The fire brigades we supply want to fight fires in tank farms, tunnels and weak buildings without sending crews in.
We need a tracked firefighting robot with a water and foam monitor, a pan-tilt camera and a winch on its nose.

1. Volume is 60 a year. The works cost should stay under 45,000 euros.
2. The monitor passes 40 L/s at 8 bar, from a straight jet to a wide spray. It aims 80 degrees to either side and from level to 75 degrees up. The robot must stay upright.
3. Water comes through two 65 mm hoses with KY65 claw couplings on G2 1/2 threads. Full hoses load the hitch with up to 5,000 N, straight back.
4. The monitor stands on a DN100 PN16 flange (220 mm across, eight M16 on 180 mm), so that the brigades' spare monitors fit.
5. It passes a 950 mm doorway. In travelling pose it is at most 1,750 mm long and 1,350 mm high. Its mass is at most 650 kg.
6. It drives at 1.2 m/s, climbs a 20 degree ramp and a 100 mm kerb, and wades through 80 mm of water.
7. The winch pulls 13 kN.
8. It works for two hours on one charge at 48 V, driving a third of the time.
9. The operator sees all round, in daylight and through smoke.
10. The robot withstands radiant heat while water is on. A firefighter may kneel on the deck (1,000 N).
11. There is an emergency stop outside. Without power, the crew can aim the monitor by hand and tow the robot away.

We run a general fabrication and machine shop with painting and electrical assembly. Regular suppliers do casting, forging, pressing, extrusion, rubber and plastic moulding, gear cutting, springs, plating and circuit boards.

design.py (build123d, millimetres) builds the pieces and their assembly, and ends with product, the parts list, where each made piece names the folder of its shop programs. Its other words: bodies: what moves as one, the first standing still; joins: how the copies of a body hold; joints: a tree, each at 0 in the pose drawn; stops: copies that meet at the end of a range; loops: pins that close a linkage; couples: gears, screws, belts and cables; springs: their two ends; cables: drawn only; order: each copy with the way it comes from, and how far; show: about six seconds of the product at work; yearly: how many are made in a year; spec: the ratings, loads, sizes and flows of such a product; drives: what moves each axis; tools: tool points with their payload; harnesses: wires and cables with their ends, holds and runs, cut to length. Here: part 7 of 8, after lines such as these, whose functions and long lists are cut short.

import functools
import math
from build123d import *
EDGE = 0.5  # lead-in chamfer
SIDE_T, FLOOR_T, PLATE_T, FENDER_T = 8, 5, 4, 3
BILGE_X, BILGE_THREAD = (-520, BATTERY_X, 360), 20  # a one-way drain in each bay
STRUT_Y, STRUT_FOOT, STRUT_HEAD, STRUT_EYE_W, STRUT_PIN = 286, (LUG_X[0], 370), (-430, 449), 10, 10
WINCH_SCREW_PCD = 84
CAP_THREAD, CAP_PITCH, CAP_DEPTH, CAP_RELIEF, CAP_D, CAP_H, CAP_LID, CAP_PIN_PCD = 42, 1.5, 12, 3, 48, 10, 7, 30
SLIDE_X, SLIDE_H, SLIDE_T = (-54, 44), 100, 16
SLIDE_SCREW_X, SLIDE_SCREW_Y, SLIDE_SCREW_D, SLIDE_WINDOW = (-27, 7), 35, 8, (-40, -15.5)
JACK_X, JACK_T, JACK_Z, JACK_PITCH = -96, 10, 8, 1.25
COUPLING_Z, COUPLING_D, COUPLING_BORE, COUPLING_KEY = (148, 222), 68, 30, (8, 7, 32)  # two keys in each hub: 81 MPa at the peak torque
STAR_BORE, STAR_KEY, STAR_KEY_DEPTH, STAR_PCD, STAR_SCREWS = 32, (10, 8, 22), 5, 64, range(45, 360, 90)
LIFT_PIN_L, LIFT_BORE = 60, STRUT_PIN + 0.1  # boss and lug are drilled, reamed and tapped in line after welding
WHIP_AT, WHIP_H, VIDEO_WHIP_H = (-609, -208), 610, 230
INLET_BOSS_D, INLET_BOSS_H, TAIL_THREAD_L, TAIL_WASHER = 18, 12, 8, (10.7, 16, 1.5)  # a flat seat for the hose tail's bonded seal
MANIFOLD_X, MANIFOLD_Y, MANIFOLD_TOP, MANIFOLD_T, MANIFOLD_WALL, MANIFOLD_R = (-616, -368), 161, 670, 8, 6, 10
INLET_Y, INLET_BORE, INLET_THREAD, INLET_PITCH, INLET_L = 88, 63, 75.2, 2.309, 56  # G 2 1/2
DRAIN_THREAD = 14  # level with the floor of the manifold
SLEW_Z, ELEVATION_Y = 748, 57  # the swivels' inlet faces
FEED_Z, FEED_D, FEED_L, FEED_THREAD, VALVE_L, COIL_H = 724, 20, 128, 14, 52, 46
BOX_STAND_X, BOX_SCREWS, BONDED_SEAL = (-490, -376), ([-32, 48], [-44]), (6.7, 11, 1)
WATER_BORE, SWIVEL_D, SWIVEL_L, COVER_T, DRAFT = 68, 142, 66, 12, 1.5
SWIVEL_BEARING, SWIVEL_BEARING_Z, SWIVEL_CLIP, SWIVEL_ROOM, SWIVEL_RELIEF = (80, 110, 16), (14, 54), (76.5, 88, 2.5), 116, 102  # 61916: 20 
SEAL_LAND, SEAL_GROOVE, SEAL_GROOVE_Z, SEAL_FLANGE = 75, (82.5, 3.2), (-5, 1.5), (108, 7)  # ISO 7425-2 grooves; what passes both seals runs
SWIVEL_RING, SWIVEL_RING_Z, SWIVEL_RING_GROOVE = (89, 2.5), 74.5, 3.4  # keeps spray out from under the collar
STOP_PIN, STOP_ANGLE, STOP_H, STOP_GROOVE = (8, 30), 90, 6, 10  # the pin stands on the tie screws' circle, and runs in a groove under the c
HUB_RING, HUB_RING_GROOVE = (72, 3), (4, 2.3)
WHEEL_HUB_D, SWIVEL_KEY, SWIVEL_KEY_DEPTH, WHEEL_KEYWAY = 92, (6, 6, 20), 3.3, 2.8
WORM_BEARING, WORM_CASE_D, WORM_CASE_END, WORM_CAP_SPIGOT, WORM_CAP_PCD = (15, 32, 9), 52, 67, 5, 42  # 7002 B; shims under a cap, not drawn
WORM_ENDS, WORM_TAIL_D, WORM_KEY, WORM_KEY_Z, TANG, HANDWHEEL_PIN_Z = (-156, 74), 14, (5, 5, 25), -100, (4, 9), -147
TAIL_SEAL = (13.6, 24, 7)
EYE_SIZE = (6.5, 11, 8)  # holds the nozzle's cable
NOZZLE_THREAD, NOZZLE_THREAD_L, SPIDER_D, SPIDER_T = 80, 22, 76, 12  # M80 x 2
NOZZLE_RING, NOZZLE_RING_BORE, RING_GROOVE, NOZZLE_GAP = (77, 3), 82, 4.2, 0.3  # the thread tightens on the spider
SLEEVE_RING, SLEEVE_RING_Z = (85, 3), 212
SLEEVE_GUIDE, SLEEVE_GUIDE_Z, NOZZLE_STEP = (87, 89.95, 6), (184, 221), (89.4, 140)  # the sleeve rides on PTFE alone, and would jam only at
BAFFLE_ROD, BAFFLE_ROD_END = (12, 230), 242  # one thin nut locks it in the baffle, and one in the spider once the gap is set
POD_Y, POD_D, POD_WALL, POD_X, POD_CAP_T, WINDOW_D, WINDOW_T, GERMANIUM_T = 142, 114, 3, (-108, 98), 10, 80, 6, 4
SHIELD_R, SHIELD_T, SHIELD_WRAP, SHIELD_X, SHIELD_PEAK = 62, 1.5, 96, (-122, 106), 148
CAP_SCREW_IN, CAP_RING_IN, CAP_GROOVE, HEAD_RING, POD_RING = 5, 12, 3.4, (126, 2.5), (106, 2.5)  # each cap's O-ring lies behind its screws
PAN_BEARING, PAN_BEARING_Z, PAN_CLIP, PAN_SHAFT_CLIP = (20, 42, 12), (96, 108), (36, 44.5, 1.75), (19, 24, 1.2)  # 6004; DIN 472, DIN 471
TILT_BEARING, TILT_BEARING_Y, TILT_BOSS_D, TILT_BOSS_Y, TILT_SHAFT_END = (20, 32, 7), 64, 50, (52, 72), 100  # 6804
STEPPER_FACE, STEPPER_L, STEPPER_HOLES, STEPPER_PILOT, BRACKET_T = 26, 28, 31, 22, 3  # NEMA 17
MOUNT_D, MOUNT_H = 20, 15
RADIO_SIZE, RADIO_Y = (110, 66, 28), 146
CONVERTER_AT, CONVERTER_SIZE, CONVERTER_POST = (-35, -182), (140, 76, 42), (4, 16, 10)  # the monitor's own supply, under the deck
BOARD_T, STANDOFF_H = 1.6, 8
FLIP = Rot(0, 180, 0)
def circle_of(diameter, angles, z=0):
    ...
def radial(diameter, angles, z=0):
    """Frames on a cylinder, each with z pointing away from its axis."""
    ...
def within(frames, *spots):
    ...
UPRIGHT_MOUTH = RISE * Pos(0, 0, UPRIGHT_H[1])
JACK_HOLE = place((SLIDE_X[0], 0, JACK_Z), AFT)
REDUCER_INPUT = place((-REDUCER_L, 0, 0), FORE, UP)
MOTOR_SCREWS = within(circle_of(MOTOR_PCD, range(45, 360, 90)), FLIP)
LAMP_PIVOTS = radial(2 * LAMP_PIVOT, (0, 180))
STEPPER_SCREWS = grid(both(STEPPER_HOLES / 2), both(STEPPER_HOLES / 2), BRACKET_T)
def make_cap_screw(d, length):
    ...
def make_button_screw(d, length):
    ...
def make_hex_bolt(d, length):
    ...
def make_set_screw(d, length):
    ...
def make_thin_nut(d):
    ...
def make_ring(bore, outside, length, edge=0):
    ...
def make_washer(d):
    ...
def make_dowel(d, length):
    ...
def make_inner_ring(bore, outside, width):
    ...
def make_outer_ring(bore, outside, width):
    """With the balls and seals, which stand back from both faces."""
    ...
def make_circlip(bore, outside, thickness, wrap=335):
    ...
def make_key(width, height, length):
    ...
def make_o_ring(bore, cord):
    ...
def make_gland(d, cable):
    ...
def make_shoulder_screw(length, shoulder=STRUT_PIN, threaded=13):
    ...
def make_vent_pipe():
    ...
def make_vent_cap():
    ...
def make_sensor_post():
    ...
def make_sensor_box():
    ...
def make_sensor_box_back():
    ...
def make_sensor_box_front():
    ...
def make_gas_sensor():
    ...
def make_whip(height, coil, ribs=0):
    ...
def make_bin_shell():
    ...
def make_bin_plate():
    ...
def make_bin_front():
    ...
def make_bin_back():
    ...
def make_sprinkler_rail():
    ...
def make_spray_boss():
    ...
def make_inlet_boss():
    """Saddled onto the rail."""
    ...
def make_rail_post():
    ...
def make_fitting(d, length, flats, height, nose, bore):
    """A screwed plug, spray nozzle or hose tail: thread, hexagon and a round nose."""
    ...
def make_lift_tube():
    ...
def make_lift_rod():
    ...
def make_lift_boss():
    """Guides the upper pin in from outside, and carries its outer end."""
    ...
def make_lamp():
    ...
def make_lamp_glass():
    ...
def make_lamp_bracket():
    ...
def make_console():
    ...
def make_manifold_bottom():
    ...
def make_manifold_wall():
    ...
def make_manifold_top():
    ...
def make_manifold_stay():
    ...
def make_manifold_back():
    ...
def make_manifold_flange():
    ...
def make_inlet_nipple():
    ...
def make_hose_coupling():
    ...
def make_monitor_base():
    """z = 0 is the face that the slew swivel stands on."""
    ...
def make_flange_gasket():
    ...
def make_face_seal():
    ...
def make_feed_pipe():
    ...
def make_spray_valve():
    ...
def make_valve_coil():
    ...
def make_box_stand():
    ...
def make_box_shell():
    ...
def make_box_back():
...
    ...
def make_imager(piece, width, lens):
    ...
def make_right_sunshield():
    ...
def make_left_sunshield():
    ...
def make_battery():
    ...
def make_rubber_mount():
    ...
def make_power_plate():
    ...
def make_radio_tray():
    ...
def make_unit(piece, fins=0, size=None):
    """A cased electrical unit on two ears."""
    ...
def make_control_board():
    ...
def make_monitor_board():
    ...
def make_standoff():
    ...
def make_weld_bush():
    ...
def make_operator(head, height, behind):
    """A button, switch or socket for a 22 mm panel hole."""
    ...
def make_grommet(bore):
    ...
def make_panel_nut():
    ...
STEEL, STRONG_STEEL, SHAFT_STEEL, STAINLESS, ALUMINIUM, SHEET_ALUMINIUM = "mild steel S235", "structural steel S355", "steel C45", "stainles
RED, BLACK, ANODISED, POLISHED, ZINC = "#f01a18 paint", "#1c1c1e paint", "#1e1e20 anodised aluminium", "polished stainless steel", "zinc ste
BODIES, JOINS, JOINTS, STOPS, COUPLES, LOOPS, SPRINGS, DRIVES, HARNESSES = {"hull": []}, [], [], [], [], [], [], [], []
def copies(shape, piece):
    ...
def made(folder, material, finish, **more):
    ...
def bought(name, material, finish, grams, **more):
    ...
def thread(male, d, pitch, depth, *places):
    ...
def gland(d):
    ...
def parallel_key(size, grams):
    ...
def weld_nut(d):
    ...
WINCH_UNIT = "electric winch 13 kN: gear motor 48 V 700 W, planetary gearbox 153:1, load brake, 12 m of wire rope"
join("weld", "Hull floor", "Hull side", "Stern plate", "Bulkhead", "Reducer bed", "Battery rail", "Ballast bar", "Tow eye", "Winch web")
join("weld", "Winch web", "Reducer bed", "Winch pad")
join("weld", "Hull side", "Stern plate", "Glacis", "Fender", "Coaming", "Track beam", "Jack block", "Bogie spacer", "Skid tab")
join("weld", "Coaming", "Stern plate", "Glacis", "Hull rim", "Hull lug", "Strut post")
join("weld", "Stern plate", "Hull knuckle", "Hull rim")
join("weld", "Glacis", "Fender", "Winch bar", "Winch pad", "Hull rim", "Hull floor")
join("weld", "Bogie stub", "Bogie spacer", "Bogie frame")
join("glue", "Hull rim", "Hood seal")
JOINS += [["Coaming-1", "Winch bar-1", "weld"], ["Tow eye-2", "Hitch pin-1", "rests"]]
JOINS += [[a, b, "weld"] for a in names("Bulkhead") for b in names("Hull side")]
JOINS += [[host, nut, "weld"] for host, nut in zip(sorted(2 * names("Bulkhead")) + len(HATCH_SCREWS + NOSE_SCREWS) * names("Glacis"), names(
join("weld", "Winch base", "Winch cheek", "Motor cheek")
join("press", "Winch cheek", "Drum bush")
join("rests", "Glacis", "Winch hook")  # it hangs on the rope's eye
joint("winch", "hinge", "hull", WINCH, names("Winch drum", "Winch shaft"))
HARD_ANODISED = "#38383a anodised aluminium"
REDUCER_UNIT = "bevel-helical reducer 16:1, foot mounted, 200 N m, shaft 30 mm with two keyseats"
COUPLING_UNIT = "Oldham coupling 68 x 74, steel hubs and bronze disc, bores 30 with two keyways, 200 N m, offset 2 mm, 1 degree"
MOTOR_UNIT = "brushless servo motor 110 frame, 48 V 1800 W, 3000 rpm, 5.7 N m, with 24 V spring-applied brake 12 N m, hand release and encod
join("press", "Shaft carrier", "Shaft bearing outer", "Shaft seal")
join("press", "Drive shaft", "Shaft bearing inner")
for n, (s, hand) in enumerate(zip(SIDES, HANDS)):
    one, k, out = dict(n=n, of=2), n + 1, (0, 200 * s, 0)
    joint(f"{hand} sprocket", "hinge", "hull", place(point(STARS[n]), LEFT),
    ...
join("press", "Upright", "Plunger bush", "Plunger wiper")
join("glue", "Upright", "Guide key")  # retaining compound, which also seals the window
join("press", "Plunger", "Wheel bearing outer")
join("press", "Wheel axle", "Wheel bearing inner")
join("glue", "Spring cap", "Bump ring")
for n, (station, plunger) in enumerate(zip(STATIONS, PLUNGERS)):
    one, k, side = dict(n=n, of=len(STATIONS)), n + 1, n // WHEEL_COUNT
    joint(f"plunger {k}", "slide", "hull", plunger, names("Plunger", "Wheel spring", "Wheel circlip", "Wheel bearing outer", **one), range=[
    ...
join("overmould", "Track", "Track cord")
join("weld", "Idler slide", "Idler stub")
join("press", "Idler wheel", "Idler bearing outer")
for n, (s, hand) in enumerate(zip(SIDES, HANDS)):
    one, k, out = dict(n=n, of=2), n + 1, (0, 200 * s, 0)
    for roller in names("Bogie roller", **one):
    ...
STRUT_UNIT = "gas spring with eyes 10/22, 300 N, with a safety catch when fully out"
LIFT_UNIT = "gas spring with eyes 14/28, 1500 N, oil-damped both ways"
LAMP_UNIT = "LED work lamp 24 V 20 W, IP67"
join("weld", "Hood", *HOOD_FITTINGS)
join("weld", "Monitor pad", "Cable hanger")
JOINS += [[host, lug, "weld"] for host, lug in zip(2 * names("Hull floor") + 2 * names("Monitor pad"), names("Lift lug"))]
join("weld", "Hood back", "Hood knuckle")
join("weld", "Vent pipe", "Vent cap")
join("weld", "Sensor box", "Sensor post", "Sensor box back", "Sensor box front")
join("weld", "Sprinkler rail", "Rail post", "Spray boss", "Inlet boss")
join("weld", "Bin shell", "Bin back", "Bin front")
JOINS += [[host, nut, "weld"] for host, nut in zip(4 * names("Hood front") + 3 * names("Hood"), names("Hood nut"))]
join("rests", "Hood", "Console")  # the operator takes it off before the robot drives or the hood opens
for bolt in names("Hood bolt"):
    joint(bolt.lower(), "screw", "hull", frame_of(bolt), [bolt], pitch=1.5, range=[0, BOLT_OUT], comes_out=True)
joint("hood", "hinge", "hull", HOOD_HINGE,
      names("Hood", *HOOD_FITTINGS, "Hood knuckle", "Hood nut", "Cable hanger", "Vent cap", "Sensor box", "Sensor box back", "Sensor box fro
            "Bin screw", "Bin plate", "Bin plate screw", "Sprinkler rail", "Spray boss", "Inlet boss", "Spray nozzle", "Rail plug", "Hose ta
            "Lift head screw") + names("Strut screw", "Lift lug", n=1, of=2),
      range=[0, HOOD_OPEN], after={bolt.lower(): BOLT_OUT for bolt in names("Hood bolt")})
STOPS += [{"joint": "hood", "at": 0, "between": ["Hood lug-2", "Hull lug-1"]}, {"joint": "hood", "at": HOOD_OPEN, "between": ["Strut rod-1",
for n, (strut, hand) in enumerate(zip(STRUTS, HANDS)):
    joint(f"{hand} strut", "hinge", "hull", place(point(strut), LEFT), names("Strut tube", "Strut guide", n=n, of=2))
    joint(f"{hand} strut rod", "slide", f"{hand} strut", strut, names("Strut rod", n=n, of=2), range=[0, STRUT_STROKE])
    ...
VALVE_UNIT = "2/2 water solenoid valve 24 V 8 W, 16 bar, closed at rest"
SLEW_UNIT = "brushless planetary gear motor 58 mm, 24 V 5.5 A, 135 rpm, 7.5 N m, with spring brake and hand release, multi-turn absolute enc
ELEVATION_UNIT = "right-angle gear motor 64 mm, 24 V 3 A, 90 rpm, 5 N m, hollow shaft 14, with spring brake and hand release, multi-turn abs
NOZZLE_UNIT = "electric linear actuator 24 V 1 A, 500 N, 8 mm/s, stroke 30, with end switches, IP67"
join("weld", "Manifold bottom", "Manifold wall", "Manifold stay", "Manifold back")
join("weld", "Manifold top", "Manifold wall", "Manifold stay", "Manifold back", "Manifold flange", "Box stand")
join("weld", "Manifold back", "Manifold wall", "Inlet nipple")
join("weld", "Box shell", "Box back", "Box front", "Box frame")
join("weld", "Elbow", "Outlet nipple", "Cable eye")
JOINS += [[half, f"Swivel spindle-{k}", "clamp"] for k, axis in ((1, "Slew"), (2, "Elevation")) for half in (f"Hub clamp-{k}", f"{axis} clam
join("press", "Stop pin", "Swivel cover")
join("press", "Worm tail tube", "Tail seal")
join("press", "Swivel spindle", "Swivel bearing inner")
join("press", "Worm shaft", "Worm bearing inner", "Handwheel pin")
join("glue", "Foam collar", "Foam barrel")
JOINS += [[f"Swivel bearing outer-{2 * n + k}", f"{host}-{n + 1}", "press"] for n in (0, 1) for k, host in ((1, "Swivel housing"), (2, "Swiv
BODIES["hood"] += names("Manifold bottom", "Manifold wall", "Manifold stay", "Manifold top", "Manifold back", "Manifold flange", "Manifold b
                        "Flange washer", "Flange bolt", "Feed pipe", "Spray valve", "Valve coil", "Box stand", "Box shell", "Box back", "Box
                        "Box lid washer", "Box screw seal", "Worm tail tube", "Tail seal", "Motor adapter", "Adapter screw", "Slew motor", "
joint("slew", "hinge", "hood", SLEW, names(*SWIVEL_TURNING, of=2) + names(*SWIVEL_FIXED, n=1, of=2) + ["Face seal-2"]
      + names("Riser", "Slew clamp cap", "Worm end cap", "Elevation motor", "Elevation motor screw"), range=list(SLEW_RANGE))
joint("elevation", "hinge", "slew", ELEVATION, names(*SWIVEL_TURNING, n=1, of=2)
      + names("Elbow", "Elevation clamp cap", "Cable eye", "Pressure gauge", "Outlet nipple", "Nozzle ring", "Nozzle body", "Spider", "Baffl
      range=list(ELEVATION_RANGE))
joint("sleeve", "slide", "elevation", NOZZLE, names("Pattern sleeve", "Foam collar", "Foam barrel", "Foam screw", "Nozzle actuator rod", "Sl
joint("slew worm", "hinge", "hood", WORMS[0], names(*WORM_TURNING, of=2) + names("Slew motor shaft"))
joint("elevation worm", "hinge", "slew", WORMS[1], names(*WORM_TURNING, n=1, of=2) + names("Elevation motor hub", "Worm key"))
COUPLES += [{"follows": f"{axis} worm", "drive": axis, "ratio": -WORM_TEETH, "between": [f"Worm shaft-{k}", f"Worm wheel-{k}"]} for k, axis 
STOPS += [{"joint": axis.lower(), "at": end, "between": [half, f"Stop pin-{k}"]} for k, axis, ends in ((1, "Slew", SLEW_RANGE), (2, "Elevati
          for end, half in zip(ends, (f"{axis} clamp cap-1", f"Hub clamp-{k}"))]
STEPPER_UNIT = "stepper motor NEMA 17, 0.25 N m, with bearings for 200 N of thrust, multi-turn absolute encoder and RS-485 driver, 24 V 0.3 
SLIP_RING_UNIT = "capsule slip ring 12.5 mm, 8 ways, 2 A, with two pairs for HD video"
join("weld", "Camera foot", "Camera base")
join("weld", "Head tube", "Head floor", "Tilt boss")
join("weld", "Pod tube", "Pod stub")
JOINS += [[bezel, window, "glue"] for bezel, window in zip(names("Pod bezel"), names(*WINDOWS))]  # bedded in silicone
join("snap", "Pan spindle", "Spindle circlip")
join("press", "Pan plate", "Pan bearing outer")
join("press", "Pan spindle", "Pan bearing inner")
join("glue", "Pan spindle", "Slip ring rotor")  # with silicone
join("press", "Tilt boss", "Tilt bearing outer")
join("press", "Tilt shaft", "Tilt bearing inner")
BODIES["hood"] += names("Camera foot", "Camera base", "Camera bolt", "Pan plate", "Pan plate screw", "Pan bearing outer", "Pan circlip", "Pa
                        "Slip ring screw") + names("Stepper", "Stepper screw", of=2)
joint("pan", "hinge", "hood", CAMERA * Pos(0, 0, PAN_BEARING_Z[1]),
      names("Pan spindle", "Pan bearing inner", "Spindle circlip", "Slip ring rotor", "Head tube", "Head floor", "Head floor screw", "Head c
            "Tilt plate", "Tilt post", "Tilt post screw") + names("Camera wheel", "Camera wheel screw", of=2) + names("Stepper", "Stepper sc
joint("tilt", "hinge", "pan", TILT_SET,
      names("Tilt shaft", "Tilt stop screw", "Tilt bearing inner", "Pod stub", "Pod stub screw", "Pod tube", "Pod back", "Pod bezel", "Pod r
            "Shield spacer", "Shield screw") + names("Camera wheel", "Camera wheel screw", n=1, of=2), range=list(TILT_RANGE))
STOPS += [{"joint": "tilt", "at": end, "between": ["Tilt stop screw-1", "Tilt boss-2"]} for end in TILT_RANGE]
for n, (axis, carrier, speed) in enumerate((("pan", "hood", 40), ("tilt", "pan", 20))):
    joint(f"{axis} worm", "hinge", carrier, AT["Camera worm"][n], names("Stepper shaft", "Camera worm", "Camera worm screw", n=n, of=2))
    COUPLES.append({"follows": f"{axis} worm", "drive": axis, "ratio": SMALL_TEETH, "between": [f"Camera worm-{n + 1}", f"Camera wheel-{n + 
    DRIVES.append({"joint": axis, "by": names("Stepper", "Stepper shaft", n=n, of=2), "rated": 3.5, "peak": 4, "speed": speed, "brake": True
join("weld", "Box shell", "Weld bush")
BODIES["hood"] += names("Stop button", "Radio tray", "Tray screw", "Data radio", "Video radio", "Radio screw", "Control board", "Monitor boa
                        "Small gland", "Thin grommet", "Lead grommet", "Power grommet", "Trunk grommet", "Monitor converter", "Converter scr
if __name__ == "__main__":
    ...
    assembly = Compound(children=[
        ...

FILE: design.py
        *copies(make_lift_boss(), "Lift boss"),  # Lift boss
        *copies(make_lift_rod(), "Lift rod"),  # Lift rod
        *copies(make_lift_tube(), "Lift tube"),  # Lift tube
        *copies(make_shoulder_screw(STRUT_EYE_W), "Lift foot screw"),  # Lift foot screw
        *copies(make_shoulder_screw(LIFT_PIN_L), "Lift head screw"),  # Lift head screw
        *copies(make_vent_pipe(), "Vent pipe"),  # Vent pipe
        *copies(make_vent_cap(), "Vent cap"),  # Vent cap
        *copies(make_sensor_post(), "Sensor post"),  # Sensor post
        *copies(make_sensor_box(), "Sensor box"),  # Sensor box
        *copies(make_sensor_box_back(), "Sensor box back"),  # Sensor box back
        *copies(make_sensor_box_front(), "Sensor box front"),  # Sensor box front
        *copies(make_gas_sensor(), "Gas sensor"),  # Gas sensor
        *copies(make_whip(WHIP_H, 175), "Control antenna"),  # Control antenna
        *copies(make_whip(VIDEO_WHIP_H, 45, 6), "Video antenna"),  # Video antenna
        *copies(make_bin_shell(), "Bin shell"),  # Bin shell
        *copies(make_bin_back(), "Bin back"),  # Bin back
        *copies(make_bin_front(), "Bin front"),  # Bin front
        *copies(make_button_screw(8, 16), "Bin screw"),  # Bin screw
        *copies(make_bin_plate(), "Bin plate"),  # Bin plate
        *copies(make_button_screw(3, 12), "Bin plate screw"),  # Bin plate screw
        *copies(make_sprinkler_rail(), "Sprinkler rail"),  # Sprinkler rail
        *copies(make_rail_post(), "Rail post"),  # Rail post
        *copies(make_spray_boss(), "Spray boss"),  # Spray boss
        *copies(make_inlet_boss(), "Inlet boss"),  # Inlet boss
        *copies(make_fitting(6, 5, 11, 6, 9, 1.5), "Spray nozzle"),  # Spray nozzle
        *copies(make_fitting(14, 14, 21, 10, 8, 0), "Rail plug"),  # Rail plug
        *copies(make_ring(*TAIL_WASHER), "Hose tail seal"),  # Hose tail seal
        *copies(make_fitting(10, TAIL_THREAD_L, 17, 10, 20, 6.5), "Hose tail"),  # Hose tail
        *copies(make_lamp_bracket(), "Lamp bracket"),  # Lamp bracket
        *copies(make_button_screw(8, 16), "Lamp bracket screw"),  # Lamp bracket screw
        *copies(make_lamp(), "Lamp"),  # Lamp
        *copies(make_lamp_glass(), "Lamp glass"),  # Lamp glass
        *copies(make_cap_screw(8, 16), "Lamp screw"),  # Lamp screw
        *copies(make_console(), "Console"),  # Console
        *copies(make_manifold_bottom(), "Manifold bottom"),  # Manifold bottom
        *copies(make_manifold_wall(), "Manifold wall"),  # Manifold wall
        *copies(make_manifold_stay(), "Manifold stay"),  # Manifold stay
        *copies(make_manifold_top(), "Manifold top"),  # Manifold top
        *copies(make_manifold_back(), "Manifold back"),  # Manifold back
        *copies(make_manifold_flange(), "Manifold flange"),  # Manifold flange
        *copies(make_cap_screw(12, 25), "Manifold bolt"),  # Manifold bolt
        *copies(make_inlet_nipple(), "Inlet nipple"),  # Inlet nipple
        *copies(make_hose_coupling(), "Hose coupling"),  # Hose coupling
        *copies(make_fitting(DRAIN_THREAD, MANIFOLD_T, 19, 8, 16, 0), "Drain valve"),  # Drain valve
        *copies(make_flange_gasket(), "Flange gasket"),  # Flange gasket
        *copies(make_monitor_base(), "Monitor base"),  # Monitor base
        *copies(make_washer(16), "Flange washer"),  # Flange washer
        *copies(make_hex_bolt(16, 40), "Flange bolt"),  # Flange bolt
        *copies(make_feed_pipe(), "Feed pipe"),  # Feed pipe
        *copies(make_spray_valve(), "Spray valve"),  # Spray valve
        *copies(make_valve_coil(), "Valve coil"),  # Valve coil
        *copies(make_box_stand(), "Box stand"),  # Box stand
        *copies(make_box_shell(), "Box shell"),  # Box shell
        *copies(make_box_back(), "Box back"),  # Box back
        *copies(make_box_front(), "Box front"),  # Box front
        *copies(make_box_frame(), "Box frame"),  # Box frame
        *copies(make_box_gasket(), "Box gasket"),  # Box gasket
        *copies(make_washer(6), "Box lid washer"),  # Box lid washer
        *copies(make_box_lid(), "Box lid"),  # Box lid
        *copies(make_button_screw(4, 10), "Box lid screw"),  # Box lid screw
        *copies(make_ring(*BONDED_SEAL), "Box screw seal"),  # Box screw seal
        *copies(make_cap_screw(6, 10), "Box screw"),  # Box screw
        *copies(make_swivel_housing(), "Swivel housing"),  # Swivel housing
        *copies(make_swivel_cover(), "Swivel cover"),  # Swivel cover
        *copies(make_swivel_spindle(), "Swivel spindle"),  # Swivel spindle
        *copies(make_cap_screw(6, 80), "Tie screw"),  # Tie screw
        *copies(make_face_seal(), "Face seal"),  # Face seal
        *copies(make_o_ring(*SWIVEL_RING), "Swivel ring"),  # Swivel ring
        *copies(make_seal_carrier(), "Seal carrier"),  # Seal carrier
        *copies(make_ring(SEAL_LAND - 1, SEAL_GROOVE[0], SEAL_GROOVE[1] - 0.2), "Rotary seal"),  # Rotary seal
        *copies(make_grease_nipple(), "Grease nipple"),  # Grease nipple
        *copies(make_dowel(*STOP_PIN), "Stop pin"),  # Stop pin
        *copies(make_outer_ring(*SWIVEL_BEARING), "Swivel bearing outer"),  # Swivel bearing outer
        *copies(make_inner_ring(*SWIVEL_BEARING), "Swivel bearing inner"),  # Swivel bearing inner
        *copies(make_circlip(*SWIVEL_CLIP), "Swivel circlip"),  # Swivel circlip
        *copies(make_key(*SWIVEL_KEY), "Swivel key"),  # Swivel key
        *copies(make_worm_wheel(), "Worm wheel"),  # Worm wheel
        *copies(make_worm_shaft(), "Worm shaft"),  # Worm shaft
        *copies(make_outer_ring(*WORM_BEARING), "Worm bearing outer"),  # Worm bearing outer
        *copies(make_inner_ring(*WORM_BEARING), "Worm bearing inner"),  # Worm bearing inner
        *copies(make_worm_tail_tube(), "Worm tail tube"),  # Worm tail tube
        *copies(make_ring(*TAIL_SEAL), "Tail seal"),  # Tail seal
        *copies(make_worm_end_cap(), "Worm end cap"),  # Worm end cap
        *copies(make_cap_screw(4, 16), "Worm cap screw"),  # Worm cap screw
        *copies(make_motor_adapter(), "Motor adapter"),  # Motor adapter
        *copies(make_cap_screw(4, 12), "Adapter screw"),  # Adapter screw
        *copies(make_slew_motor(), "Slew motor"),  # Slew motor
        *copies(make_slew_motor_shaft(), "Slew motor shaft"),  # Slew motor shaft
        *copies(make_cap_screw(5, 12), "Slew motor screw"),  # Slew motor screw
        *copies(make_elevation_motor(), "Elevation motor"),  # Elevation motor
        *copies(make_elevation_motor_hub(), "Elevation motor hub"),  # Elevation motor hub
        *copies(make_cap_screw(4, 70), "Elevation motor screw"),  # Elevation motor screw
        *copies(make_key(*WORM_KEY), "Worm key"),  # Worm key
        *copies(make_handwheel(), "Handwheel"),  # Handwheel
        *copies(make_dowel(4, 24), "Handwheel pin"),  # Handwheel pin
        *copies(make_riser(), "Riser"),  # Riser
        *copies(make_elbow(), "Elbow"),  # Elbow
        *copies(make_o_ring(*HUB_RING), "Hub ring"),  # Hub ring
        *copies(make_hub_clamp(), "Hub clamp"),  # Hub clamp
        *copies(make_slew_clamp_cap(), "Slew clamp cap"),  # Slew clamp cap
        *copies(make_elevation_clamp_cap(), "Elevation clamp cap"),  # Elevation clamp cap
        *copies(make_hub_key(), "Hub key"),  # Hub key
        *copies(make_cap_screw(8, 35), "Clamp screw"),  # Clamp screw
        *copies(make_ring(*EYE_SIZE, EDGE), "Cable eye"),  # Cable eye
        *copies(make_pressure_gauge(), "Pressure gauge"),  # Pressure gauge
        *copies(make_outlet_nipple(), "Outlet nipple"),  # Outlet nipple
        *copies(make_o_ring(*NOZZLE_RING), "Nozzle ring"),  # Nozzle ring
        *copies(make_nozzle_body(), "Nozzle body"),  # Nozzle body
        *copies(make_spider(), "Spider"),  # Spider
        *copies(make_baffle_rod(), "Baffle rod"),  # Baffle rod

        *copies(make_thin_nut(BAFFLE_ROD[0]), "Baffle nut"),  # Baffle nut
        *copies(make_baffle(), "Baffle"),  # Baffle
        *copies(make_o_ring(*SLEEVE_RING), "Sleeve ring"),  # Sleeve ring
        *copies(make_circlip(*SLEEVE_GUIDE, 356), "Sleeve guide"),  # Sleeve guide
        *copies(make_pattern_sleeve(), "Pattern sleeve"),  # Pattern sleeve
        *copies(make_foam_collar(), "Foam collar"),  # Foam collar
        *copies(make_foam_barrel(), "Foam barrel"),  # Foam barrel
        *copies(make_set_screw(6, 10), "Foam screw"),  # Foam screw
        *copies(make_nozzle_actuator(), "Nozzle actuator"),  # Nozzle actuator
        *copies(make_nozzle_actuator_rod(), "Nozzle actuator rod"),  # Nozzle actuator rod
        *copies(make_cap_screw(5, 12), "Saddle screw"),  # Saddle screw
        *copies(make_button_screw(6, 35), "Sleeve screw"),  # Sleeve screw
        *copies(make_camera_foot(), "Camera foot"),  # Camera foot
        *copies(make_camera_base(), "Camera base"),  # Camera base
        *copies(make_cap_screw(8, 20), "Camera bolt"),  # Camera bolt
        *copies(make_pan_plate(), "Pan plate"),  # Pan plate
        *copies(make_button_screw(4, 16), "Pan plate screw"),  # Pan plate screw
        *copies(make_outer_ring(*PAN_BEARING), "Pan bearing outer"),  # Pan bearing outer
        *copies(make_inner_ring(*PAN_BEARING), "Pan bearing inner"),  # Pan bearing inner
        *copies(make_circlip(*PAN_CLIP), "Pan circlip"),  # Pan circlip
        *copies(make_circlip(*PAN_SHAFT_CLIP), "Spindle circlip"),  # Spindle circlip
        *copies(make_pan_spindle(), "Pan spindle"),  # Pan spindle
        *copies(make_pan_bracket(), "Pan bracket"),  # Pan bracket
        *copies(make_cap_screw(4, 8), "Pan bracket screw"),  # Pan bracket screw
        *copies(make_slip_ring(), "Slip ring"),  # Slip ring
        *copies(make_slip_ring_rotor(), "Slip ring rotor"),  # Slip ring rotor
        *copies(make_cap_screw(3, 5), "Slip ring screw"),  # Slip ring screw
        *copies(make_camera_wheel(), "Camera wheel"),  # Camera wheel
        *copies(make_set_screw(4, 6), "Camera wheel screw"),  # Camera wheel screw
        *copies(make_camera_worm(), "Camera worm"),  # Camera worm
        *copies(make_set_screw(3, 4), "Camera worm screw"),  # Camera worm screw
        *copies(make_stepper(), "Stepper"),  # Stepper
        *copies(make_stepper_shaft(), "Stepper shaft"),  # Stepper shaft
        *copies(make_cap_screw(3, 6), "Stepper screw"),  # Stepper screw
        *copies(make_head_tube(), "Head tube"),  # Head tube
        *copies(make_head_floor(), "Head floor"),  # Head floor
        *copies(make_cap_screw(4, 10), "Head floor screw"),  # Head floor screw
        *copies(make_head_cap(), "Head cap"),  # Head cap
        *copies(make_o_ring(*HEAD_RING), "Head ring"),  # Head ring
        *copies(make_button_screw(4, 10), "Head cap screw"),  # Head cap screw
        *copies(make_tilt_boss(), "Tilt boss"),  # Tilt boss
        *copies(make_outer_ring(*TILT_BEARING), "Tilt bearing outer"),  # Tilt bearing outer
        *copies(make_inner_ring(*TILT_BEARING), "Tilt bearing inner"),  # Tilt bearing inner
        *copies(make_tilt_shaft(), "Tilt shaft"),  # Tilt shaft
        *copies(make_cap_screw(5, 6), "Tilt stop screw"),  # Tilt stop screw
        *copies(make_tilt_plate(), "Tilt plate"),  # Tilt plate
        *copies(make_tilt_post(), "Tilt post"),  # Tilt post
        *copies(make_cap_screw(4, 80), "Tilt post screw"),  # Tilt post screw
        *copies(make_pod_stub(), "Pod stub"),  # Pod stub
        *copies(make_set_screw(5, 10), "Pod stub screw"),  # Pod stub screw
        *copies(make_pod_tube(), "Pod tube"),  # Pod tube
        *copies(make_pod_back(), "Pod back"),  # Pod back
        *copies(make_pod_bezel(), "Pod bezel"),  # Pod bezel
        *copies(make_o_ring(*POD_RING), "Pod ring"),  # Pod ring
        *copies(make_pod_window(), "Pod window"),  # Pod window
        *copies(make_pod_window(GERMANIUM_T), "Thermal window"),  # Thermal window
        *copies(make_button_screw(4, 10), "Pod screw"),  # Pod screw
        *copies(make_imager("Zoom camera", 52, 44), "Zoom camera"),  # Zoom camera
        *copies(make_imager("Thermal imager", 46, 38), "Thermal imager"),  # Thermal imager
        *copies(make_cap_screw(4, 10), "Module screw"),  # Module screw
        *copies(make_right_sunshield(), "Right sunshield"),  # Right sunshield
        *copies(make_left_sunshield(), "Left sunshield"),  # Left sunshield
        *copies(make_ring(4.3, 8, SHIELD_R - POD_D / 2 - 0.1), "Shield spacer"),  # Shield spacer
        *copies(make_button_screw(4, 14), "Shield screw"),  # Shield screw
        *copies(make_battery(), "Battery"),  # Battery
        *copies(make_cap_screw(8, 16), "Battery bolt"),  # Battery bolt
        *copies(make_rubber_mount(), "Rubber mount"),  # Rubber mount
        *copies(make_power_plate(), "Power plate"),  # Power plate
        *copies(make_cap_screw(6, 12), "Plate screw"),  # Plate screw
        *copies(make_unit("Main fuse"), "Main fuse"),  # Main fuse
        *copies(make_unit("Main contactor"), "Main contactor"),  # Main contactor
        *copies(make_unit("Distributor"), "Distributor"),  # Distributor
        *copies(make_unit("Converter", 7), "Converter"),  # Converter
        *copies(make_unit("Track driver", 9), "Track driver"),  # Track driver
        *copies(make_unit("Winch contactor"), "Winch contactor"),  # Winch contactor
        *copies(make_cap_screw(4, 10), "Unit screw"),  # Unit screw
        *copies(make_operator(26, 16, 40), "Key switch"),  # Key switch
        *copies(make_operator(30, 22, 28), "Charge socket"),  # Charge socket
        *copies(make_operator(40, 30, 36), "Stop button"),  # Stop button
        *copies(make_panel_nut(), "Panel nut"),  # Panel nut
        *copies(make_radio_tray(), "Radio tray"),  # Radio tray
        *copies(make_button_screw(8, 16), "Tray screw"),  # Tray screw
        *copies(make_unit("Data radio", 6, RADIO_SIZE), "Data radio"),  # Data radio
        *copies(make_unit("Video radio", 6, RADIO_SIZE), "Video radio"),  # Video radio
        *copies(make_cap_screw(4, 10), "Radio screw"),  # Radio screw
        *copies(make_unit("Monitor converter", 7, CONVERTER_SIZE), "Monitor converter"),  # Monitor converter
        *copies(make_cap_screw(4, 10), "Converter screw"),  # Converter screw
        *copies(make_control_board(), "Control board"),  # Control board
        *copies(make_monitor_board(), "Monitor board"),  # Monitor board
        *copies(make_standoff(), "Standoff"),  # Standoff
        *copies(make_weld_bush(), "Weld bush"),  # Weld bush
        *copies(make_cap_screw(3, 6), "Board screw"),  # Board screw
        *copies(make_grommet(5), "Thin grommet"),  # Thin grommet
        *copies(make_grommet(6.5), "Lead grommet"),  # Lead grommet
        *copies(make_grommet(9), "Power grommet"),  # Power grommet
        *copies(make_grommet(10), "Trunk grommet"),  # Trunk grommet
        *copies(make_gland(20, 15), "Conduit gland"),  # Conduit gland
        *copies(make_gland(20, 8.2), "Camera gland"),  # Camera gland
        *copies(make_gland(12, 6.5), "Small gland"),  # Small gland
    ])

product = {
    "name": "Tracked firefighting robot",
    "yearly": 60,
    "pieces": {
        "Hull floor": made("hull_floor", STEEL, BLACK),
        "Hull side": made("hull_side", STEEL, BLACK),
        "Coaming": made("coaming", STEEL, RED),
        "Stern plate": made("stern_plate", STEEL, RED),
        "Glacis": made("glacis", STEEL, RED),
        "Winch bar": made("winch_bar", STEEL, RED),
        "Winch pad": made("winch_pad", STEEL, RED),
        "Winch web": made("winch_web", STEEL, RED),
        "Fender": made("fender", STEEL, RED),
        "Hull rim": made("hull_rim", STEEL, RED),
        "Hood seal": made("hood_seal", "foam", "#a01614 rubber"),
        "Bulkhead": made("bulkhead", STEEL, RED),
        "Weld nut": weld_nut(6),
        "Nose screw": {"bought": "ISO7380 M6x12", "finish": RED},
        "Reducer bed": made("reducer_bed", STEEL, RED),
        "Battery rail": made("battery_rail", STEEL, RED),
        "Ballast bar": made("ballast_bar", STEEL, RED),
        "Hull lug": made("hull_lug", STEEL, RED),
        "Strut post": made("strut_post", STEEL, RED),
        "Hull knuckle": made("hull_knuckle", STEEL, RED),
        "Tow eye": made("tow_eye", STEEL, RED),
        "Hitch pin": bought("drop-in hitch pin 25 x 75 with knob", "steel", ZINC, 410),
        "Bilge drain": bought("one-way bilge drain M20 x 1.5 with O-ring and silicone duckbill, shut by water outside", STAINLESS, "stainless steel", 30, threads=thread(True, BILGE_THREAD, 1.5, FLOOR_T)),
        "Hatch gasket": made("hatch_gasket", "foam", "black rubber"),
        "Hatch washer": {"bought": "ISO7089 M6", "finish": "stainless steel"},
        "Winch washer": bought("small washer ISO 7092, 10.5 x 18 x 1.6", STAINLESS, "stainless steel", 2),
        "Hatch cover": made("hatch_cover", STEEL, RED),
        "Hatch screw": {"bought": "ISO7380 M6x16", "finish": RED},
        "Winch base": made("winch_base", STRONG_STEEL, BLACK),
        "Winch cheek": made("winch_cheek", STEEL, BLACK),
        "Motor cheek": made("motor_cheek", STEEL, BLACK),
        "Fairlead": made("fairlead", STAINLESS, "stainless steel"),
        "Fairlead screw": {"bought": "ISO7380 M8x14", "finish": "stainless steel"},
        "Cheek screw": {"bought": "ISO7380 M8x25", "finish": "stainless steel"},
        "Winch bolt": {"bought": "ISO4017 M10x30", "finish": "stainless steel"},
        "Winch motor": bought(WINCH_UNIT, "steel", BLACK, 4200, threads=thread(False, 6, 1, 14, *within(circle_of(WINCH_SCREW_PCD, range(45, 360, 90)), FLIP))),
        "Winch drum": bought(WINCH_UNIT, "steel", "grey zinc steel", 3600),
        "Winch shaft": bought(WINCH_UNIT, "steel", "blackened steel", 600),
        "Drum bush": bought("solid high-strength bronze bush with graphite plugs 20 x 24 x 15, 100 MPa", "bronze", "blackened steel", 16),
        "Winch screw": {"bought": "ISO7380 M6x16", "finish": "stainless steel"},
        "Winch hook": bought("forged eye hook 1/4 inch, 13 kN", "steel", ZINC, 100),
        "Winch gland": gland(20),
        "Track": made("track", "rubber CR", "#262626 rubber"),
        "Track cord": bought("aramid tyre cord 1.2 mm, RFL-dipped, 1.6 kN, wound 80 turns into an endless ply", "aramid fabric", "#c8a830 fabric", 560, flexible=True),
        "Track beam": made("track_beam", STEEL, BLACK),
        "Skid tab": made("skid_tab", STEEL, BLACK),
        "Skid rail": made("skid_rail", "acetal (POM)", "black plastic"),
        "Skid screw": {"bought": "ISO7380 M5x16", "finish": "black zinc steel"},
        "Upright": made("upright", STEEL, BLACK, threads=thread(False, CAP_THREAD, CAP_PITCH, CAP_DEPTH, UPRIGHT_MOUTH)),
        "Upright screw": {"bought": "ISO4762 M8x25", "finish": "black zinc steel"},
        "Plunger": made("plunger", SHAFT_STEEL, "#3a3a3c chrome"),
        "Plunger bush": bought("PTFE-lined bronze bush ISO 3547, 35 x 39 x 20", "bronze", "bronze", 37),
        "Plunger wiper": bought("wiper lip seal 35 x 42 x 4, NBR", "rubber", "black rubber", 5),
        "Guide key": made("guide_key", SHAFT_STEEL, "blackened steel"),
        "Wheel spring": made("wheel_spring", "spring steel", "blackened steel"),
        "Bump ring": made("bump_ring", "rubber NBR", "black rubber"),
        "Spring cap": made("spring_cap", STEEL, BLACK, threads=thread(True, CAP_THREAD, CAP_PITCH, CAP_DEPTH - CAP_RELIEF, Pos(0, 0, -CAP_RELIEF))),
        "Wheel circlip": bought("bore circlip DIN 472 47 x 1.75", "spring steel", "blackened steel", 7, flexible=True),
        "Wheel bearing outer": {"bought": "BEARING 6204"},
        "Wheel bearing inner": {"bought": "BEARING 6204"},
        "Wheel axle": made("wheel_axle", SHAFT_STEEL, ZINC),
        "Road wheel": made("road_wheel", ALUMINIUM, HARD_ANODISED),
        "Hub washer": bought("heavy washer DIN 6340 M12", "steel", "black zinc steel", 32),
        "Hub nut": {"bought": "ISO7040 M12", "finish": "stainless steel"},
        "Bogie spacer": made("bogie_spacer", STEEL, BLACK),
        "Bogie frame": made("bogie_frame", STEEL, BLACK),
        "Bogie stub": made("bogie_stub", STRONG_STEEL, BLACK),
        "Bogie roller": made("bogie_roller", "acetal (POM)", "black plastic"),
        "Roller bolt": bought("shoulder screw ISO 7379 12 x 120, M10", "steel", "black zinc steel", 130, threads=thread(True, 10, 1.5, 16)),
        "Roller nut": {"bought": "ISO7040 M10", "finish": "stainless steel"},
        "Idler slide": made("idler_slide", STEEL, "black zinc steel", threads=thread(False, 8, JACK_PITCH, SLIDE_WINDOW[0] - SLIDE_X[0], JACK_HOLE)),
        "Slide washer": {"bought": "ISO7089 M8", "finish": "black zinc steel"},
        "Slide screw": {"bought": "ISO4017 M8x20", "finish": "black zinc steel"},
        "Jack block": made("jack_block", STEEL, RED),
        "Jack screw": {"bought": "ISO4017 M8x55", "finish": "stainless steel"},
        "Jack nut": {"bought": "ISO4035 M8", "finish": "stainless steel"},
        "Idler stub": made("idler_stub", STRONG_STEEL, "black zinc steel"),
        "Idler wheel": made("idler_wheel", ALUMINIUM, HARD_ANODISED),
        "Idler spacer": made("idler_spacer", STEEL, ZINC),
        "Idler bearing outer": {"bought": "BEARING 6205"},
        "Idler bearing inner": {"bought": "BEARING 6205"},
        "Idler circlip": bought("bore circlip DIN 472 52 x 2", "spring steel", "blackened steel", 8, flexible=True),
        "Idler washer": bought("heavy washer DIN 7349 M16", "steel", "black zinc steel", 48),
        "Idler nut": {"bought": "ISO7040 M16", "finish": "stainless steel"},
        "Sprocket star": made("sprocket_star", SHAFT_STEEL, BLACK),
        "Sprocket drum": made("sprocket_drum", ALUMINIUM, HARD_ANODISED),
        "Drum screw": {"bought": "ISO4762 M8x25", "finish": "black zinc steel"},
        "End washer": made("end_washer", STEEL, "black zinc steel"),
        "End bolt": {"bought": "ISO4017 M12x25", "finish": "black zinc steel"},
        "Star key": parallel_key(STAR_KEY, 12),
        "Drive shaft": made("drive_shaft", "alloy steel 42CrMo4", "blackened steel"),
        "Shaft carrier": made("shaft_carrier", STEEL, BLACK),
        "Carrier ring": {"bought": "ORING 97x2.5", "material": "rubber NBR"},
        "Carrier screw": {"bought": "ISO4762 M8x20", "finish": "stainless steel"},
        "Shaft bearing outer": bought("ball bearing 6008-2RS, 40 x 68 x 15", "bearing steel", "steel", 125),
        "Shaft bearing inner": bought("ball bearing 6008-2RS, 40 x 68 x 15", "bearing steel", "steel", 65),
        "Shaft circlip": bought("bore circlip DIN 472 68 x 2.5", "spring steel", "blackened steel", 18, flexible=True),
        "Shaft seal": bought("radial lip seal TC 40 x 62 x 7, NBR", "rubber", "black rubber", 27),
        "Coupling": bought(COUPLING_UNIT, "steel", "blackened steel", 700),
        "Coupling disc": bought(COUPLING_UNIT, "bronze", "bronze", 230),
        "Coupling key": parallel_key(COUPLING_KEY, 13),
        "Reducer case": bought(REDUCER_UNIT, "cast iron", "#46607a paint", 8500, threads=thread(False, 8, 1.25, 18, *within([REDUCER_INPUT], *MOTOR_SCREWS))),
        "Reducer output": bought(REDUCER_UNIT, "steel", "steel", 2800),
        "Reducer pinion": bought(REDUCER_UNIT, "steel", "steel", 700),
        "Reducer bolt": {"bought": "ISO4762 M10x25", "finish": "stainless steel"},
        "Motor stator": bought(MOTOR_UNIT, "aluminium and steel", BLACK, 5200),
        "Motor rotor": bought(MOTOR_UNIT, "steel", "steel", 2900),
        "Motor brake": bought(MOTOR_UNIT, "steel", ZINC, 1500),
        "Motor encoder": bought(MOTOR_UNIT, "aluminium", "aluminium", 150),
        "Motor screw": {"bought": "ISO4762 M8x25", "finish": "stainless steel"},
        "Hood": made("hood", STEEL, RED),
        "Hood front": made("hood_front", STEEL, RED),
        "Hood back": made("hood_back", STEEL, RED),
        "Hood rib": made("hood_rib", STEEL, RED),
        "Cable hanger": made("cable_hanger", STEEL, RED),
        "Monitor pad": made("monitor_pad", STEEL, RED),
        "Hood lug": made("hood_lug", STEEL, RED),
        "Hood nut": weld_nut(8),
        "Hood bolt": {"bought": "ISO4017 M10x35", "finish": "stainless steel"},
        "Hood knuckle": made("hood_knuckle", STEEL, RED),
        "Hinge bolt": {"bought": "ISO4762 M10x40", "finish": "stainless steel"},
        "Hinge nut": {"bought": "ISO7040 M10", "finish": "stainless steel"},
        "Short boss": made("short_boss", STEEL, RED),
        "Long boss": made("long_boss", STEEL, RED),
        "Converter post": made("converter_post", STEEL, RED),
        "Tie mount": bought("weld-on cable tie mount 20 x 12", STEEL, RED, 7),
        "Strut tube": bought(STRUT_UNIT, STEEL, BLACK, 380),
        "Strut guide": bought(STRUT_UNIT, "steel", "chrome", 90),
        "Strut rod": bought(STRUT_UNIT, "steel", "chrome", 230),
        "Strut screw": bought("shoulder screw ISO 7379 10 x 10, M8", "steel", "stainless steel", 20, threads=thread(True, 8, 1.25, 13)),
        "Lift lug": made("lift_lug", STEEL, RED),
        "Lift boss": made("lift_boss", STEEL, RED),
        "Lift rod": bought(LIFT_UNIT, "steel", "chrome", 340),
        "Lift tube": bought(LIFT_UNIT, STEEL, BLACK, 380),
        "Lift foot screw": bought("shoulder screw ISO 7379 10 x 10, M8", "steel", "stainless steel", 20, threads=thread(True, 8, 1.25, 13)),
        "Lift head screw": bought("shoulder screw ISO 7379 10 x 60, M8", "steel", RED, 51, threads=thread(True, 8, 1.25, 13)),
        "Vent pipe": made("vent_pipe", STEEL, RED),
        "Vent cap": made("vent_cap", STEEL, RED),
        "Sensor post": made("sensor_post", STEEL, RED),
        "Sensor box": made("sensor_box", STEEL, RED),
        "Sensor box back": made("sensor_box_back", STEEL, RED),
        "Sensor box front": made("sensor_box_front", STEEL, RED),
        "Gas sensor": bought("flameproof four-gas detector head 24 V 2 W, CAN", STAINLESS, "stainless steel", 600, threads=thread(True, 20, 1.5, 10)),
        "Control antenna": bought("whip antenna 433 MHz with loading coil and lead", "steel", BLACK, 110, threads=thread(True, 12, 1.5, 14)),
        "Video antenna": bought("whip antenna 1.4 GHz with loading coil and lead", "steel", "stainless steel", 70, threads=thread(True, 12, 1.5, 14)),
        "Bin shell": made("bin_shell", STEEL, RED),
        "Bin back": made("bin_back", STEEL, RED),
        "Bin front": made("bin_front", STEEL, RED),
        "Bin screw": {"bought": "ISO7380 M8x16", "finish": RED},
        "Bin plate": made("bin_plate", STEEL, RED),
        "Bin plate screw": {"bought": "ISO7380 M3x12", "finish": RED},
        "Sprinkler rail": made("sprinkler_rail", STAINLESS, RED),
        "Rail post": made("rail_post", STEEL, RED),
        "Spray boss": made("spray_boss", STAINLESS, RED),
        "Inlet boss": made("inlet_boss", STAINLESS, RED),
        "Spray nozzle": bought("fan spray nozzle M6, 2 L/min", STAINLESS, "stainless steel", 8, threads=thread(True, 6, 1, 5)),
        "Rail plug": bought("hexagon screw plug M14", STAINLESS, "stainless steel", 45, threads=thread(True, 14, 2, 14)),
        "Hose tail seal": bought("bonded sealing washer M10", STAINLESS, "stainless steel", 1),
        "Hose tail": bought("compression fitting for a 12 mm hose, M10 x 1, 16 bar", STAINLESS, "stainless steel", 25, threads=thread(True, 10, 1, TAIL_THREAD_L)),
        "Lamp bracket": made("lamp_bracket", STEEL, BLACK),
        "Lamp bracket screw": {"bought": "ISO7380 M8x16", "finish": "stainless steel"},
        "Lamp": bought(LAMP_UNIT, "aluminium", "#2c2d30 paint", 1300, threads=thread(False, 8, 1.25, 16, *LAMP_PIVOTS)),
        "Lamp glass": bought(LAMP_UNIT, "glass", "#9aa6ac glass", 130),
        "Lamp screw": {"bought": "ISO4762 M8x16", "finish": "stainless steel"},
        "Console": bought("radio control console with screen and its own battery", "ABS", "#232426 plastic", 4500, prop=True),
        "Manifold bottom": made("manifold_bottom", STAINLESS, RED),
        "Manifold wall": made("manifold_wall", STAINLESS, RED),
        "Manifold stay": made("manifold_stay", STAINLESS, "stainless steel"),
        "Manifold top": made("manifold_top", STAINLESS, RED),
        "Manifold back": made("manifold_back", STAINLESS, RED),
        "Manifold flange": made("manifold_flange", STAINLESS, RED),
        "Manifold bolt": {"bought": "ISO4762 M12x25", "finish": "stainless steel"},
        "Inlet nipple": made("inlet_nipple", STAINLESS, RED),
        "Hose coupling": bought("fire hose claw coupling KY65, G2 1/2, 16 bar, with gasket and non-return flap", "aluminium", "aluminium", 620, threads=thread(False, INLET_THREAD, INLET_PITCH, 18)),
        "Drain valve": bought("automatic ball drain M14 x 1.5, 16 bar, open under 0.3 bar", STAINLESS, "stainless steel", 45, threads=thread(True, DRAIN_THREAD, 1.5, MANIFOLD_T)),
        "Flange gasket": made("flange_gasket", "rubber EPDM", "black rubber"),
        "Monitor base": made("monitor_base", STAINLESS, RED, threads=thread(False, FEED_D, 1.5, FEED_THREAD + 3, *radial(SWIVEL_D, [90], FEED_Z - SLEW_Z))),
        "Flange washer": {"bought": "ISO7089 M16", "finish": "stainless steel"},
        "Flange bolt": {"bought": "ISO4017 M16x40", "finish": "stainless steel"},
        "Feed pipe": made("feed_pipe", STAINLESS, "stainless steel", threads=thread(True, FEED_D, 1.5, FEED_THREAD + 3, FLIP, Pos(0, 0, FEED_L))),
        "Spray valve": bought(VALVE_UNIT, STAINLESS, "stainless steel", 380, threads=thread(False, FEED_D, 1.5, FEED_THREAD + 2, FLIP) + thread(False, 10, 1, 8, Pos(0, 0, VALVE_L))),
        "Valve coil": bought(VALVE_UNIT, "copper", "black plastic", 180),
        "Box stand": made("box_stand", STAINLESS, RED),
        "Box shell": made("box_shell", STEEL, RED),
        "Box back": made("box_back", STEEL, RED),
        "Box front": made("box_front", STEEL, RED),
        "Box frame": made("box_frame", STEEL, RED),
        "Box gasket": made("box_gasket", "foam", "#a01614 rubber"),
        "Box lid washer": {"bought": "ISO7089 M6", "finish": "stainless steel"},
        "Box lid": made("box_lid", STEEL, RED),
        "Box lid screw": {"bought": "ISO7380 M4x10", "finish": "stainless steel"},
        "Box screw seal": bought("bonded sealing washer M6", "steel", ZINC, 0.5),
        "Box screw": {"bought": "ISO4762 M6x10", "finish": "stainless steel"},
        "Swivel housing": made("swivel_housing", "aluminium A356", RED),
        "Swivel cover": made("swivel_cover", ALUMINIUM, RED),
        "Swivel spindle": made("swivel_spindle", STAINLESS, "stainless steel"),
        "Tie screw": {"bought": "ISO4762 M6x80", "finish": "stainless steel"},
        "Face seal": made("face_seal", "rubber EPDM", "black rubber"),
        "Swivel ring": {"bought": "ORING 89x2.5", "material": "rubber FKM"},
        "Seal carrier": made("seal_carrier", STAINLESS, "stainless steel"),
        "Rotary seal": bought("rotary pressure seal 75 x 82.5 x 3.2, PTFE ring on an EPDM energiser", "PTFE and rubber EPDM", "black rubber", 5),
        "Grease nipple": bought("button grease nipple DIN 3404, M10 x 1", "steel", "black zinc steel", 9, threads=thread(True, 10, 1, 8)),
        "Stop pin": bought("hardened dowel pin ISO 8734 8 x 30", "stainless steel 420", "stainless steel", 12),
        "Swivel bearing outer": bought("ball bearing 61916-2RS, 80 x 110 x 16", "bearing steel", "steel", 240),
        "Swivel bearing inner": bought("ball bearing 61916-2RS, 80 x 110 x 16", "bearing steel", "steel", 140),
        "Swivel circlip": bought("shaft circlip DIN 471 80 x 2.5", "spring steel", "blackened steel", 27, flexible=True),
        "Swivel key": parallel_key(SWIVEL_KEY, 5),
        "Worm wheel": made("worm_wheel", "phosphor bronze", "bronze"),
        "Worm shaft": made("worm_shaft", "alloy steel 42CrMo4", "blackened steel"),
        "Worm bearing outer": bought("angular contact ball bearing 7002 B-2RS, 15 x 32 x 9", "bearing steel", "steel", 21),
        "Worm bearing inner": bought("angular contact ball bearing 7002 B-2RS, 15 x 32 x 9", "bearing steel", "steel", 10),
        "Worm tail tube": made("worm_tail_tube", ALUMINIUM, RED),
        "Tail seal": bought("radial lip seal TC 14 x 24 x 7, NBR", "rubber", "black rubber", 4),
        "Worm end cap": made("worm_end_cap", ALUMINIUM, RED),
        "Worm cap screw": {"bought": "ISO4762 M4x16", "finish": "stainless steel"},
        "Motor adapter": made("motor_adapter", ALUMINIUM, RED),
        "Adapter screw": {"bought": "ISO4762 M4x12", "finish": "stainless steel"},
        "Slew motor": bought(SLEW_UNIT, "steel", RED, 1700),
        "Slew motor shaft": bought(SLEW_UNIT, "steel", "steel", 30),
        "Slew motor screw": {"bought": "ISO4762 M5x12", "finish": "stainless steel"},
        "Elevation motor": bought(ELEVATION_UNIT, "aluminium and steel", RED, 2400),
        "Elevation motor hub": bought(ELEVATION_UNIT, "steel", "steel", 170),
        "Elevation motor screw": {"bought": "ISO4762 M4x70", "finish": "stainless steel"},
        "Worm key": bought("parallel key DIN 6885 A 5 x 5 x 25", SHAFT_STEEL, "steel", 5),
        "Handwheel": bought("spoked handwheel 80 mm, bore 14", "aluminium", "#8c1a14 paint", 70),
        "Handwheel pin": {"bought": "ISO2338 4x24", "finish": "stainless steel"},
        "Riser": made("riser", STAINLESS, RED),
        "Elbow": made("elbow", STAINLESS, RED),
        "Hub ring": {"bought": "ORING 72x3", "material": "rubber EPDM"},
        "Hub clamp": made("hub_clamp", STRONG_STEEL, RED),
        "Slew clamp cap": made("slew_clamp_cap", STRONG_STEEL, RED),
        "Elevation clamp cap": made("elevation_clamp_cap", STRONG_STEEL, RED),
        "Hub key": made("hub_key", STAINLESS, RED),
        "Clamp screw": {"bought": "ISO4762 M8x35", "finish": "stainless steel"},
        "Cable eye": bought("weld-on cable eye 6.5 mm", STAINLESS, RED, 4),
        "Pressure gauge": bought("back entry pressure gauge 50 mm, 16 bar, M10 x 1", STAINLESS, "stainless steel", 110, threads=thread(True, 10, 1, 9)),
        "Outlet nipple": made("outlet_nipple", STAINLESS, RED, threads=thread(True, NOZZLE_THREAD, 2, NOZZLE_THREAD_L - 4, Pos(0, 0, NOZZLE_THREAD_L))),
        "Nozzle ring": {"bought": "ORING 77x3", "material": "rubber EPDM"},
        "Nozzle body": made("nozzle_body", ALUMINIUM, ANODISED, threads=thread(False, NOZZLE_THREAD, 2, NOZZLE_THREAD_L - 2, FLIP)),
        "Spider": made("spider", STAINLESS, "stainless steel"),
        "Baffle rod": {"bought": "ROD M12x230", "material": STAINLESS, "finish": "stainless steel"},
        "Baffle nut": {"bought": "ISO4035 M12", "material": STAINLESS, "finish": "stainless steel"},
        "Baffle": made("baffle", ALUMINIUM, ANODISED),
        "Sleeve ring": {"bought": "ORING 85x3", "material": "rubber EPDM"},
        "Sleeve guide": bought("split guide ring, a clip of filled PTFE strip, 87 x 90 x 6", "PTFE", "grey plastic", 6, flexible=True),
        "Pattern sleeve": made("pattern_sleeve", ALUMINIUM, ANODISED),
        "Foam collar": made("foam_collar", ALUMINIUM, ANODISED),
        "Foam barrel": made("foam_barrel", ALUMINIUM, ANODISED),
        "Foam screw": {"bought": "ISO4026 M6x10", "finish": "stainless steel"},
        "Nozzle actuator": bought(NOZZLE_UNIT, "aluminium", "aluminium", 850),
        "Nozzle actuator rod": bought(NOZZLE_UNIT, STAINLESS, "stainless steel", 150),
        "Saddle screw": {"bought": "ISO4762 M5x12", "finish": "stainless steel"},
        "Sleeve screw": {"bought": "ISO7380 M6x35", "finish": "stainless steel"},
        "Camera foot": made("camera_foot", STAINLESS, POLISHED),
        "Camera base": made("camera_base", STAINLESS, POLISHED),
        "Camera bolt": {"bought": "ISO4762 M8x20", "finish": "stainless steel"},
        "Pan plate": made("pan_plate", STAINLESS, POLISHED),
        "Pan plate screw": {"bought": "ISO7380 M4x16", "finish": "stainless steel"},
        "Pan bearing outer": {"bought": "BEARING 6004"},
        "Pan bearing inner": {"bought": "BEARING 6004"},
        "Pan circlip": bought("bore circlip DIN 472 42 x 1.75", "spring steel", "blackened steel", 6, flexible=True),
        "Spindle circlip": bought("shaft circlip DIN 471 20 x 1.2", "spring steel", "blackened steel", 1.5),
        "Pan spindle": made("pan_spindle", STAINLESS, "stainless steel"),
        "Pan bracket": made("pan_bracket", STEEL, ZINC),
        "Pan bracket screw": {"bought": "ISO4762 M4x8", "finish": "stainless steel"},
        "Slip ring": bought(SLIP_RING_UNIT, "ABS", "black plastic", 8),
        "Slip ring rotor": bought(SLIP_RING_UNIT, "ABS", "black plastic", 3),
        "Slip ring screw": {"bought": "ISO4762 M3x5", "finish": "stainless steel"},
        "Camera wheel": made("camera_wheel", "phosphor bronze", "bronze"),
        "Camera wheel screw": {"bought": "ISO4026 M4x6", "finish": "stainless steel"},
        "Camera worm": made("camera_worm", SHAFT_STEEL, "blackened steel"),
        "Camera worm screw": {"bought": "ISO4026 M3x4", "finish": "stainless steel"},
        "Stepper": bought(STEPPER_UNIT, "steel", BLACK, 190, threads=thread(False, 3, 0.5, 5, *within(STEPPER_SCREWS, Pos(0, 0, -BRACKET_T)))),
        "Stepper shaft": bought(STEPPER_UNIT, "steel", "steel", 7),
        "Stepper screw": {"bought": "ISO4762 M3x6", "finish": "stainless steel"},
        "Head tube": made("head_tube", STAINLESS, POLISHED),
        "Head floor": made("head_floor", STAINLESS, "stainless steel"),
        "Head floor screw": {"bought": "ISO4762 M4x10", "finish": "stainless steel"},
        "Head cap": made("head_cap", STAINLESS, POLISHED),
        "Head ring": {"bought": "ORING 124x2.5", "material": "rubber EPDM"},
        "Head cap screw": {"bought": "ISO7380 M4x10", "finish": "stainless steel"},
        "Tilt boss": made("tilt_boss", STAINLESS, POLISHED),
        "Tilt bearing outer": {"bought": "BEARING 6804"},
        "Tilt bearing inner": {"bought": "BEARING 6804"},
        "Tilt shaft": made("tilt_shaft", STAINLESS, "stainless steel"),
        "Tilt stop screw": {"bought": "ISO4762 M5x6", "finish": "stainless steel"},
        "Tilt plate": made("tilt_plate", STEEL, ZINC),
        "Tilt post": made("tilt_post", ALUMINIUM, "aluminium"),
        "Tilt post screw": {"bought": "ISO4762 M4x80", "finish": "stainless steel"},
        "Pod stub": made("pod_stub", STAINLESS, POLISHED),
        "Pod stub screw": {"bought": "ISO4026 M5x10", "finish": "stainless steel"},
        "Pod tube": made("pod_tube", STAINLESS, POLISHED),
        "Pod back": made("pod_back", STAINLESS, POLISHED),
        "Pod bezel": made("pod_bezel", STAINLESS, POLISHED),
        "Pod ring": {"bought": "ORING 104x2.5", "material": "rubber EPDM"},
        "Pod window": bought("toughened glass disc 80 x 6", "glass", "clear", 75),
        "Thermal window": bought("germanium window 80 x 4, coated for 8 to 14 micrometres, hard carbon outside", "germanium", "#34363c glass", 107),
        "Pod screw": {"bought": "ISO7380 M4x10", "finish": "stainless steel"},
        "Zoom camera": bought("zoom camera module 1080p, 24 V 4 W, RS-485 control, balanced analogue HD output", "aluminium", BLACK, 420),
        "Thermal imager": bought("thermal imager module 384 x 288, 24 V 3 W, balanced video output", "aluminium", BLACK, 330),
        "Module screw": {"bought": "ISO4762 M4x10", "finish": "stainless steel"},
        "Right sunshield": made("right_sunshield", STAINLESS, POLISHED),
        "Left sunshield": made("left_sunshield", STAINLESS, POLISHED),
        "Shield spacer": bought("plain spacer M4 x 5", STAINLESS, "stainless steel", 1),
        "Shield screw": {"bought": "ISO7380 M4x14", "finish": "stainless steel"},
        "Battery": bought("lithium battery pack 13S, 48 V 120 Ah, with protection, thermistors, key input, and fused charge inlet and auxiliary outlet", "steel-cased cells", "#2b4a7a paint", 52000),
        "Battery bolt": {"bought": "ISO4762 M8x16", "finish": "stainless steel"},
        "Rubber mount": bought("rubber buffer B 20 x 15, M6", "steel and NR", "black plastic", 14, threads=thread(True, 6, 1, 18) + thread(False, 6, 1, 8, Pos(0, 0, MOUNT_H))),
        "Power plate": made("power_plate", SHEET_ALUMINIUM, "aluminium"),
        "Plate screw": {"bought": "ISO4762 M6x12", "finish": "stainless steel"},
        "Main fuse": bought("fuse 100 A 80 V in a covered holder", "PA6", "black plastic", 120),
        "Main contactor": bought("sealed DC contactor 48 V 150 A, coil 24 V 4 W, with precharge relay, 22 ohm resistor and ready output", "PA6", "black plastic", 680),
        "Distributor": bought("two-pole distribution block 150 A with fuses 50 A, 50 A, 20 A and 10 A", "PA6", "grey plastic", 520),
        "Converter": bought("DC/DC converter 48 V to 24 V, 360 W, current limited", "aluminium", "aluminium", 650),
        "Track driver": bought("servo driver 48 V 50 A, 100 A peak, CAN, with enable input and brake output", "aluminium", ANODISED, 1000),
        "Winch contactor": bought("reversing contactor 48 V 50 A, coils 24 V 5 W", "PA6", "black plastic", 480),
        "Unit screw": {"bought": "ISO4762 M4x10", "finish": "stainless steel"},
        "Key switch": bought("key switch 22 mm, 1 NO, IP67", "brass", "chrome", 70, threads=thread(True, 22, 1, 16)),
        "Charge socket": bought("charge socket 2-pole 20 A with cap, IP67", "brass", "nickel", 70, threads=thread(True, 22, 1, 16)),
        "Stop button": bought("latching mushroom switch for the emergency stop, 22 mm, 1 NC, 24 V 16 A, IP67", "PA6", "#d01010 plastic", 55, threads=thread(True, 22, 1, 16)),
        "Panel nut": bought("panel nut M22 x 1", "brass", "nickel", 10, threads=thread(False, 22, 1, 5, FLIP)),
        "Radio tray": made("radio_tray", SHEET_ALUMINIUM, "aluminium"),
        "Tray screw": {"bought": "ISO7380 M8x16", "finish": "stainless steel"},
        "Data radio": bought("data radio 433 MHz, 24 V 5 W, serial", "aluminium", ANODISED, 280),
        "Video radio": bought("two-channel video transmitter 1.4 GHz, 24 V 12 W", "aluminium", "aluminium", 320),
        "Radio screw": {"bought": "ISO4762 M4x10", "finish": "stainless steel"},
        "Monitor converter": bought("isolated DC/DC converter 48 V to 24 V, 480 W, limited to 20 A", "aluminium", "aluminium", 850),
        "Converter screw": {"bought": "ISO4762 M4x10", "finish": "stainless steel"},
        "Control board": made("control_board", "FR4", "green"),
        "Monitor board": made("monitor_board", "FR4", "green"),
        "Standoff": bought("hexagon standoff M3 x 8, male-female", "brass", "nickel", 2, threads=thread(True, 3, 0.5, 6) + thread(False, 3, 0.5, 6, Pos(0, 0, STANDOFF_H))),
        "Weld bush": bought("tapped weld stud 6 x 8, M3, ISO 13918 IT", STEEL, "steel", 1.5, threads=thread(False, 3, 0.5, 6, Pos(0, 0, STANDOFF_H))),
        "Board screw": {"bought": "ISO4762 M3x6", "finish": "stainless steel"},
        "Thin grommet": bought("split grommet for an 18 mm hole, cable 5 mm", "rubber EPDM", "black rubber", 3),
        "Lead grommet": bought("split grommet for an 18 mm hole, cable 6.5 mm", "rubber EPDM", "black rubber", 3),
        "Power grommet": bought("split grommet for an 18 mm hole, cable 9 mm", "rubber EPDM", "black rubber", 3),
        "Trunk grommet": bought("split grommet for an 18 mm hole, cable 10 mm", "rubber EPDM", "black rubber", 3),
        "Conduit gland": gland(20),
        "Camera gland": gland(20),
        "Small gland": gland(12),
    },

    "bodies": BODIES,
    "joins": JOINS,
    "joints": JOINTS,
    "stops": STOPS,
    "couples": COUPLES,
    "loops": LOOPS,
    "springs": SPRINGS,
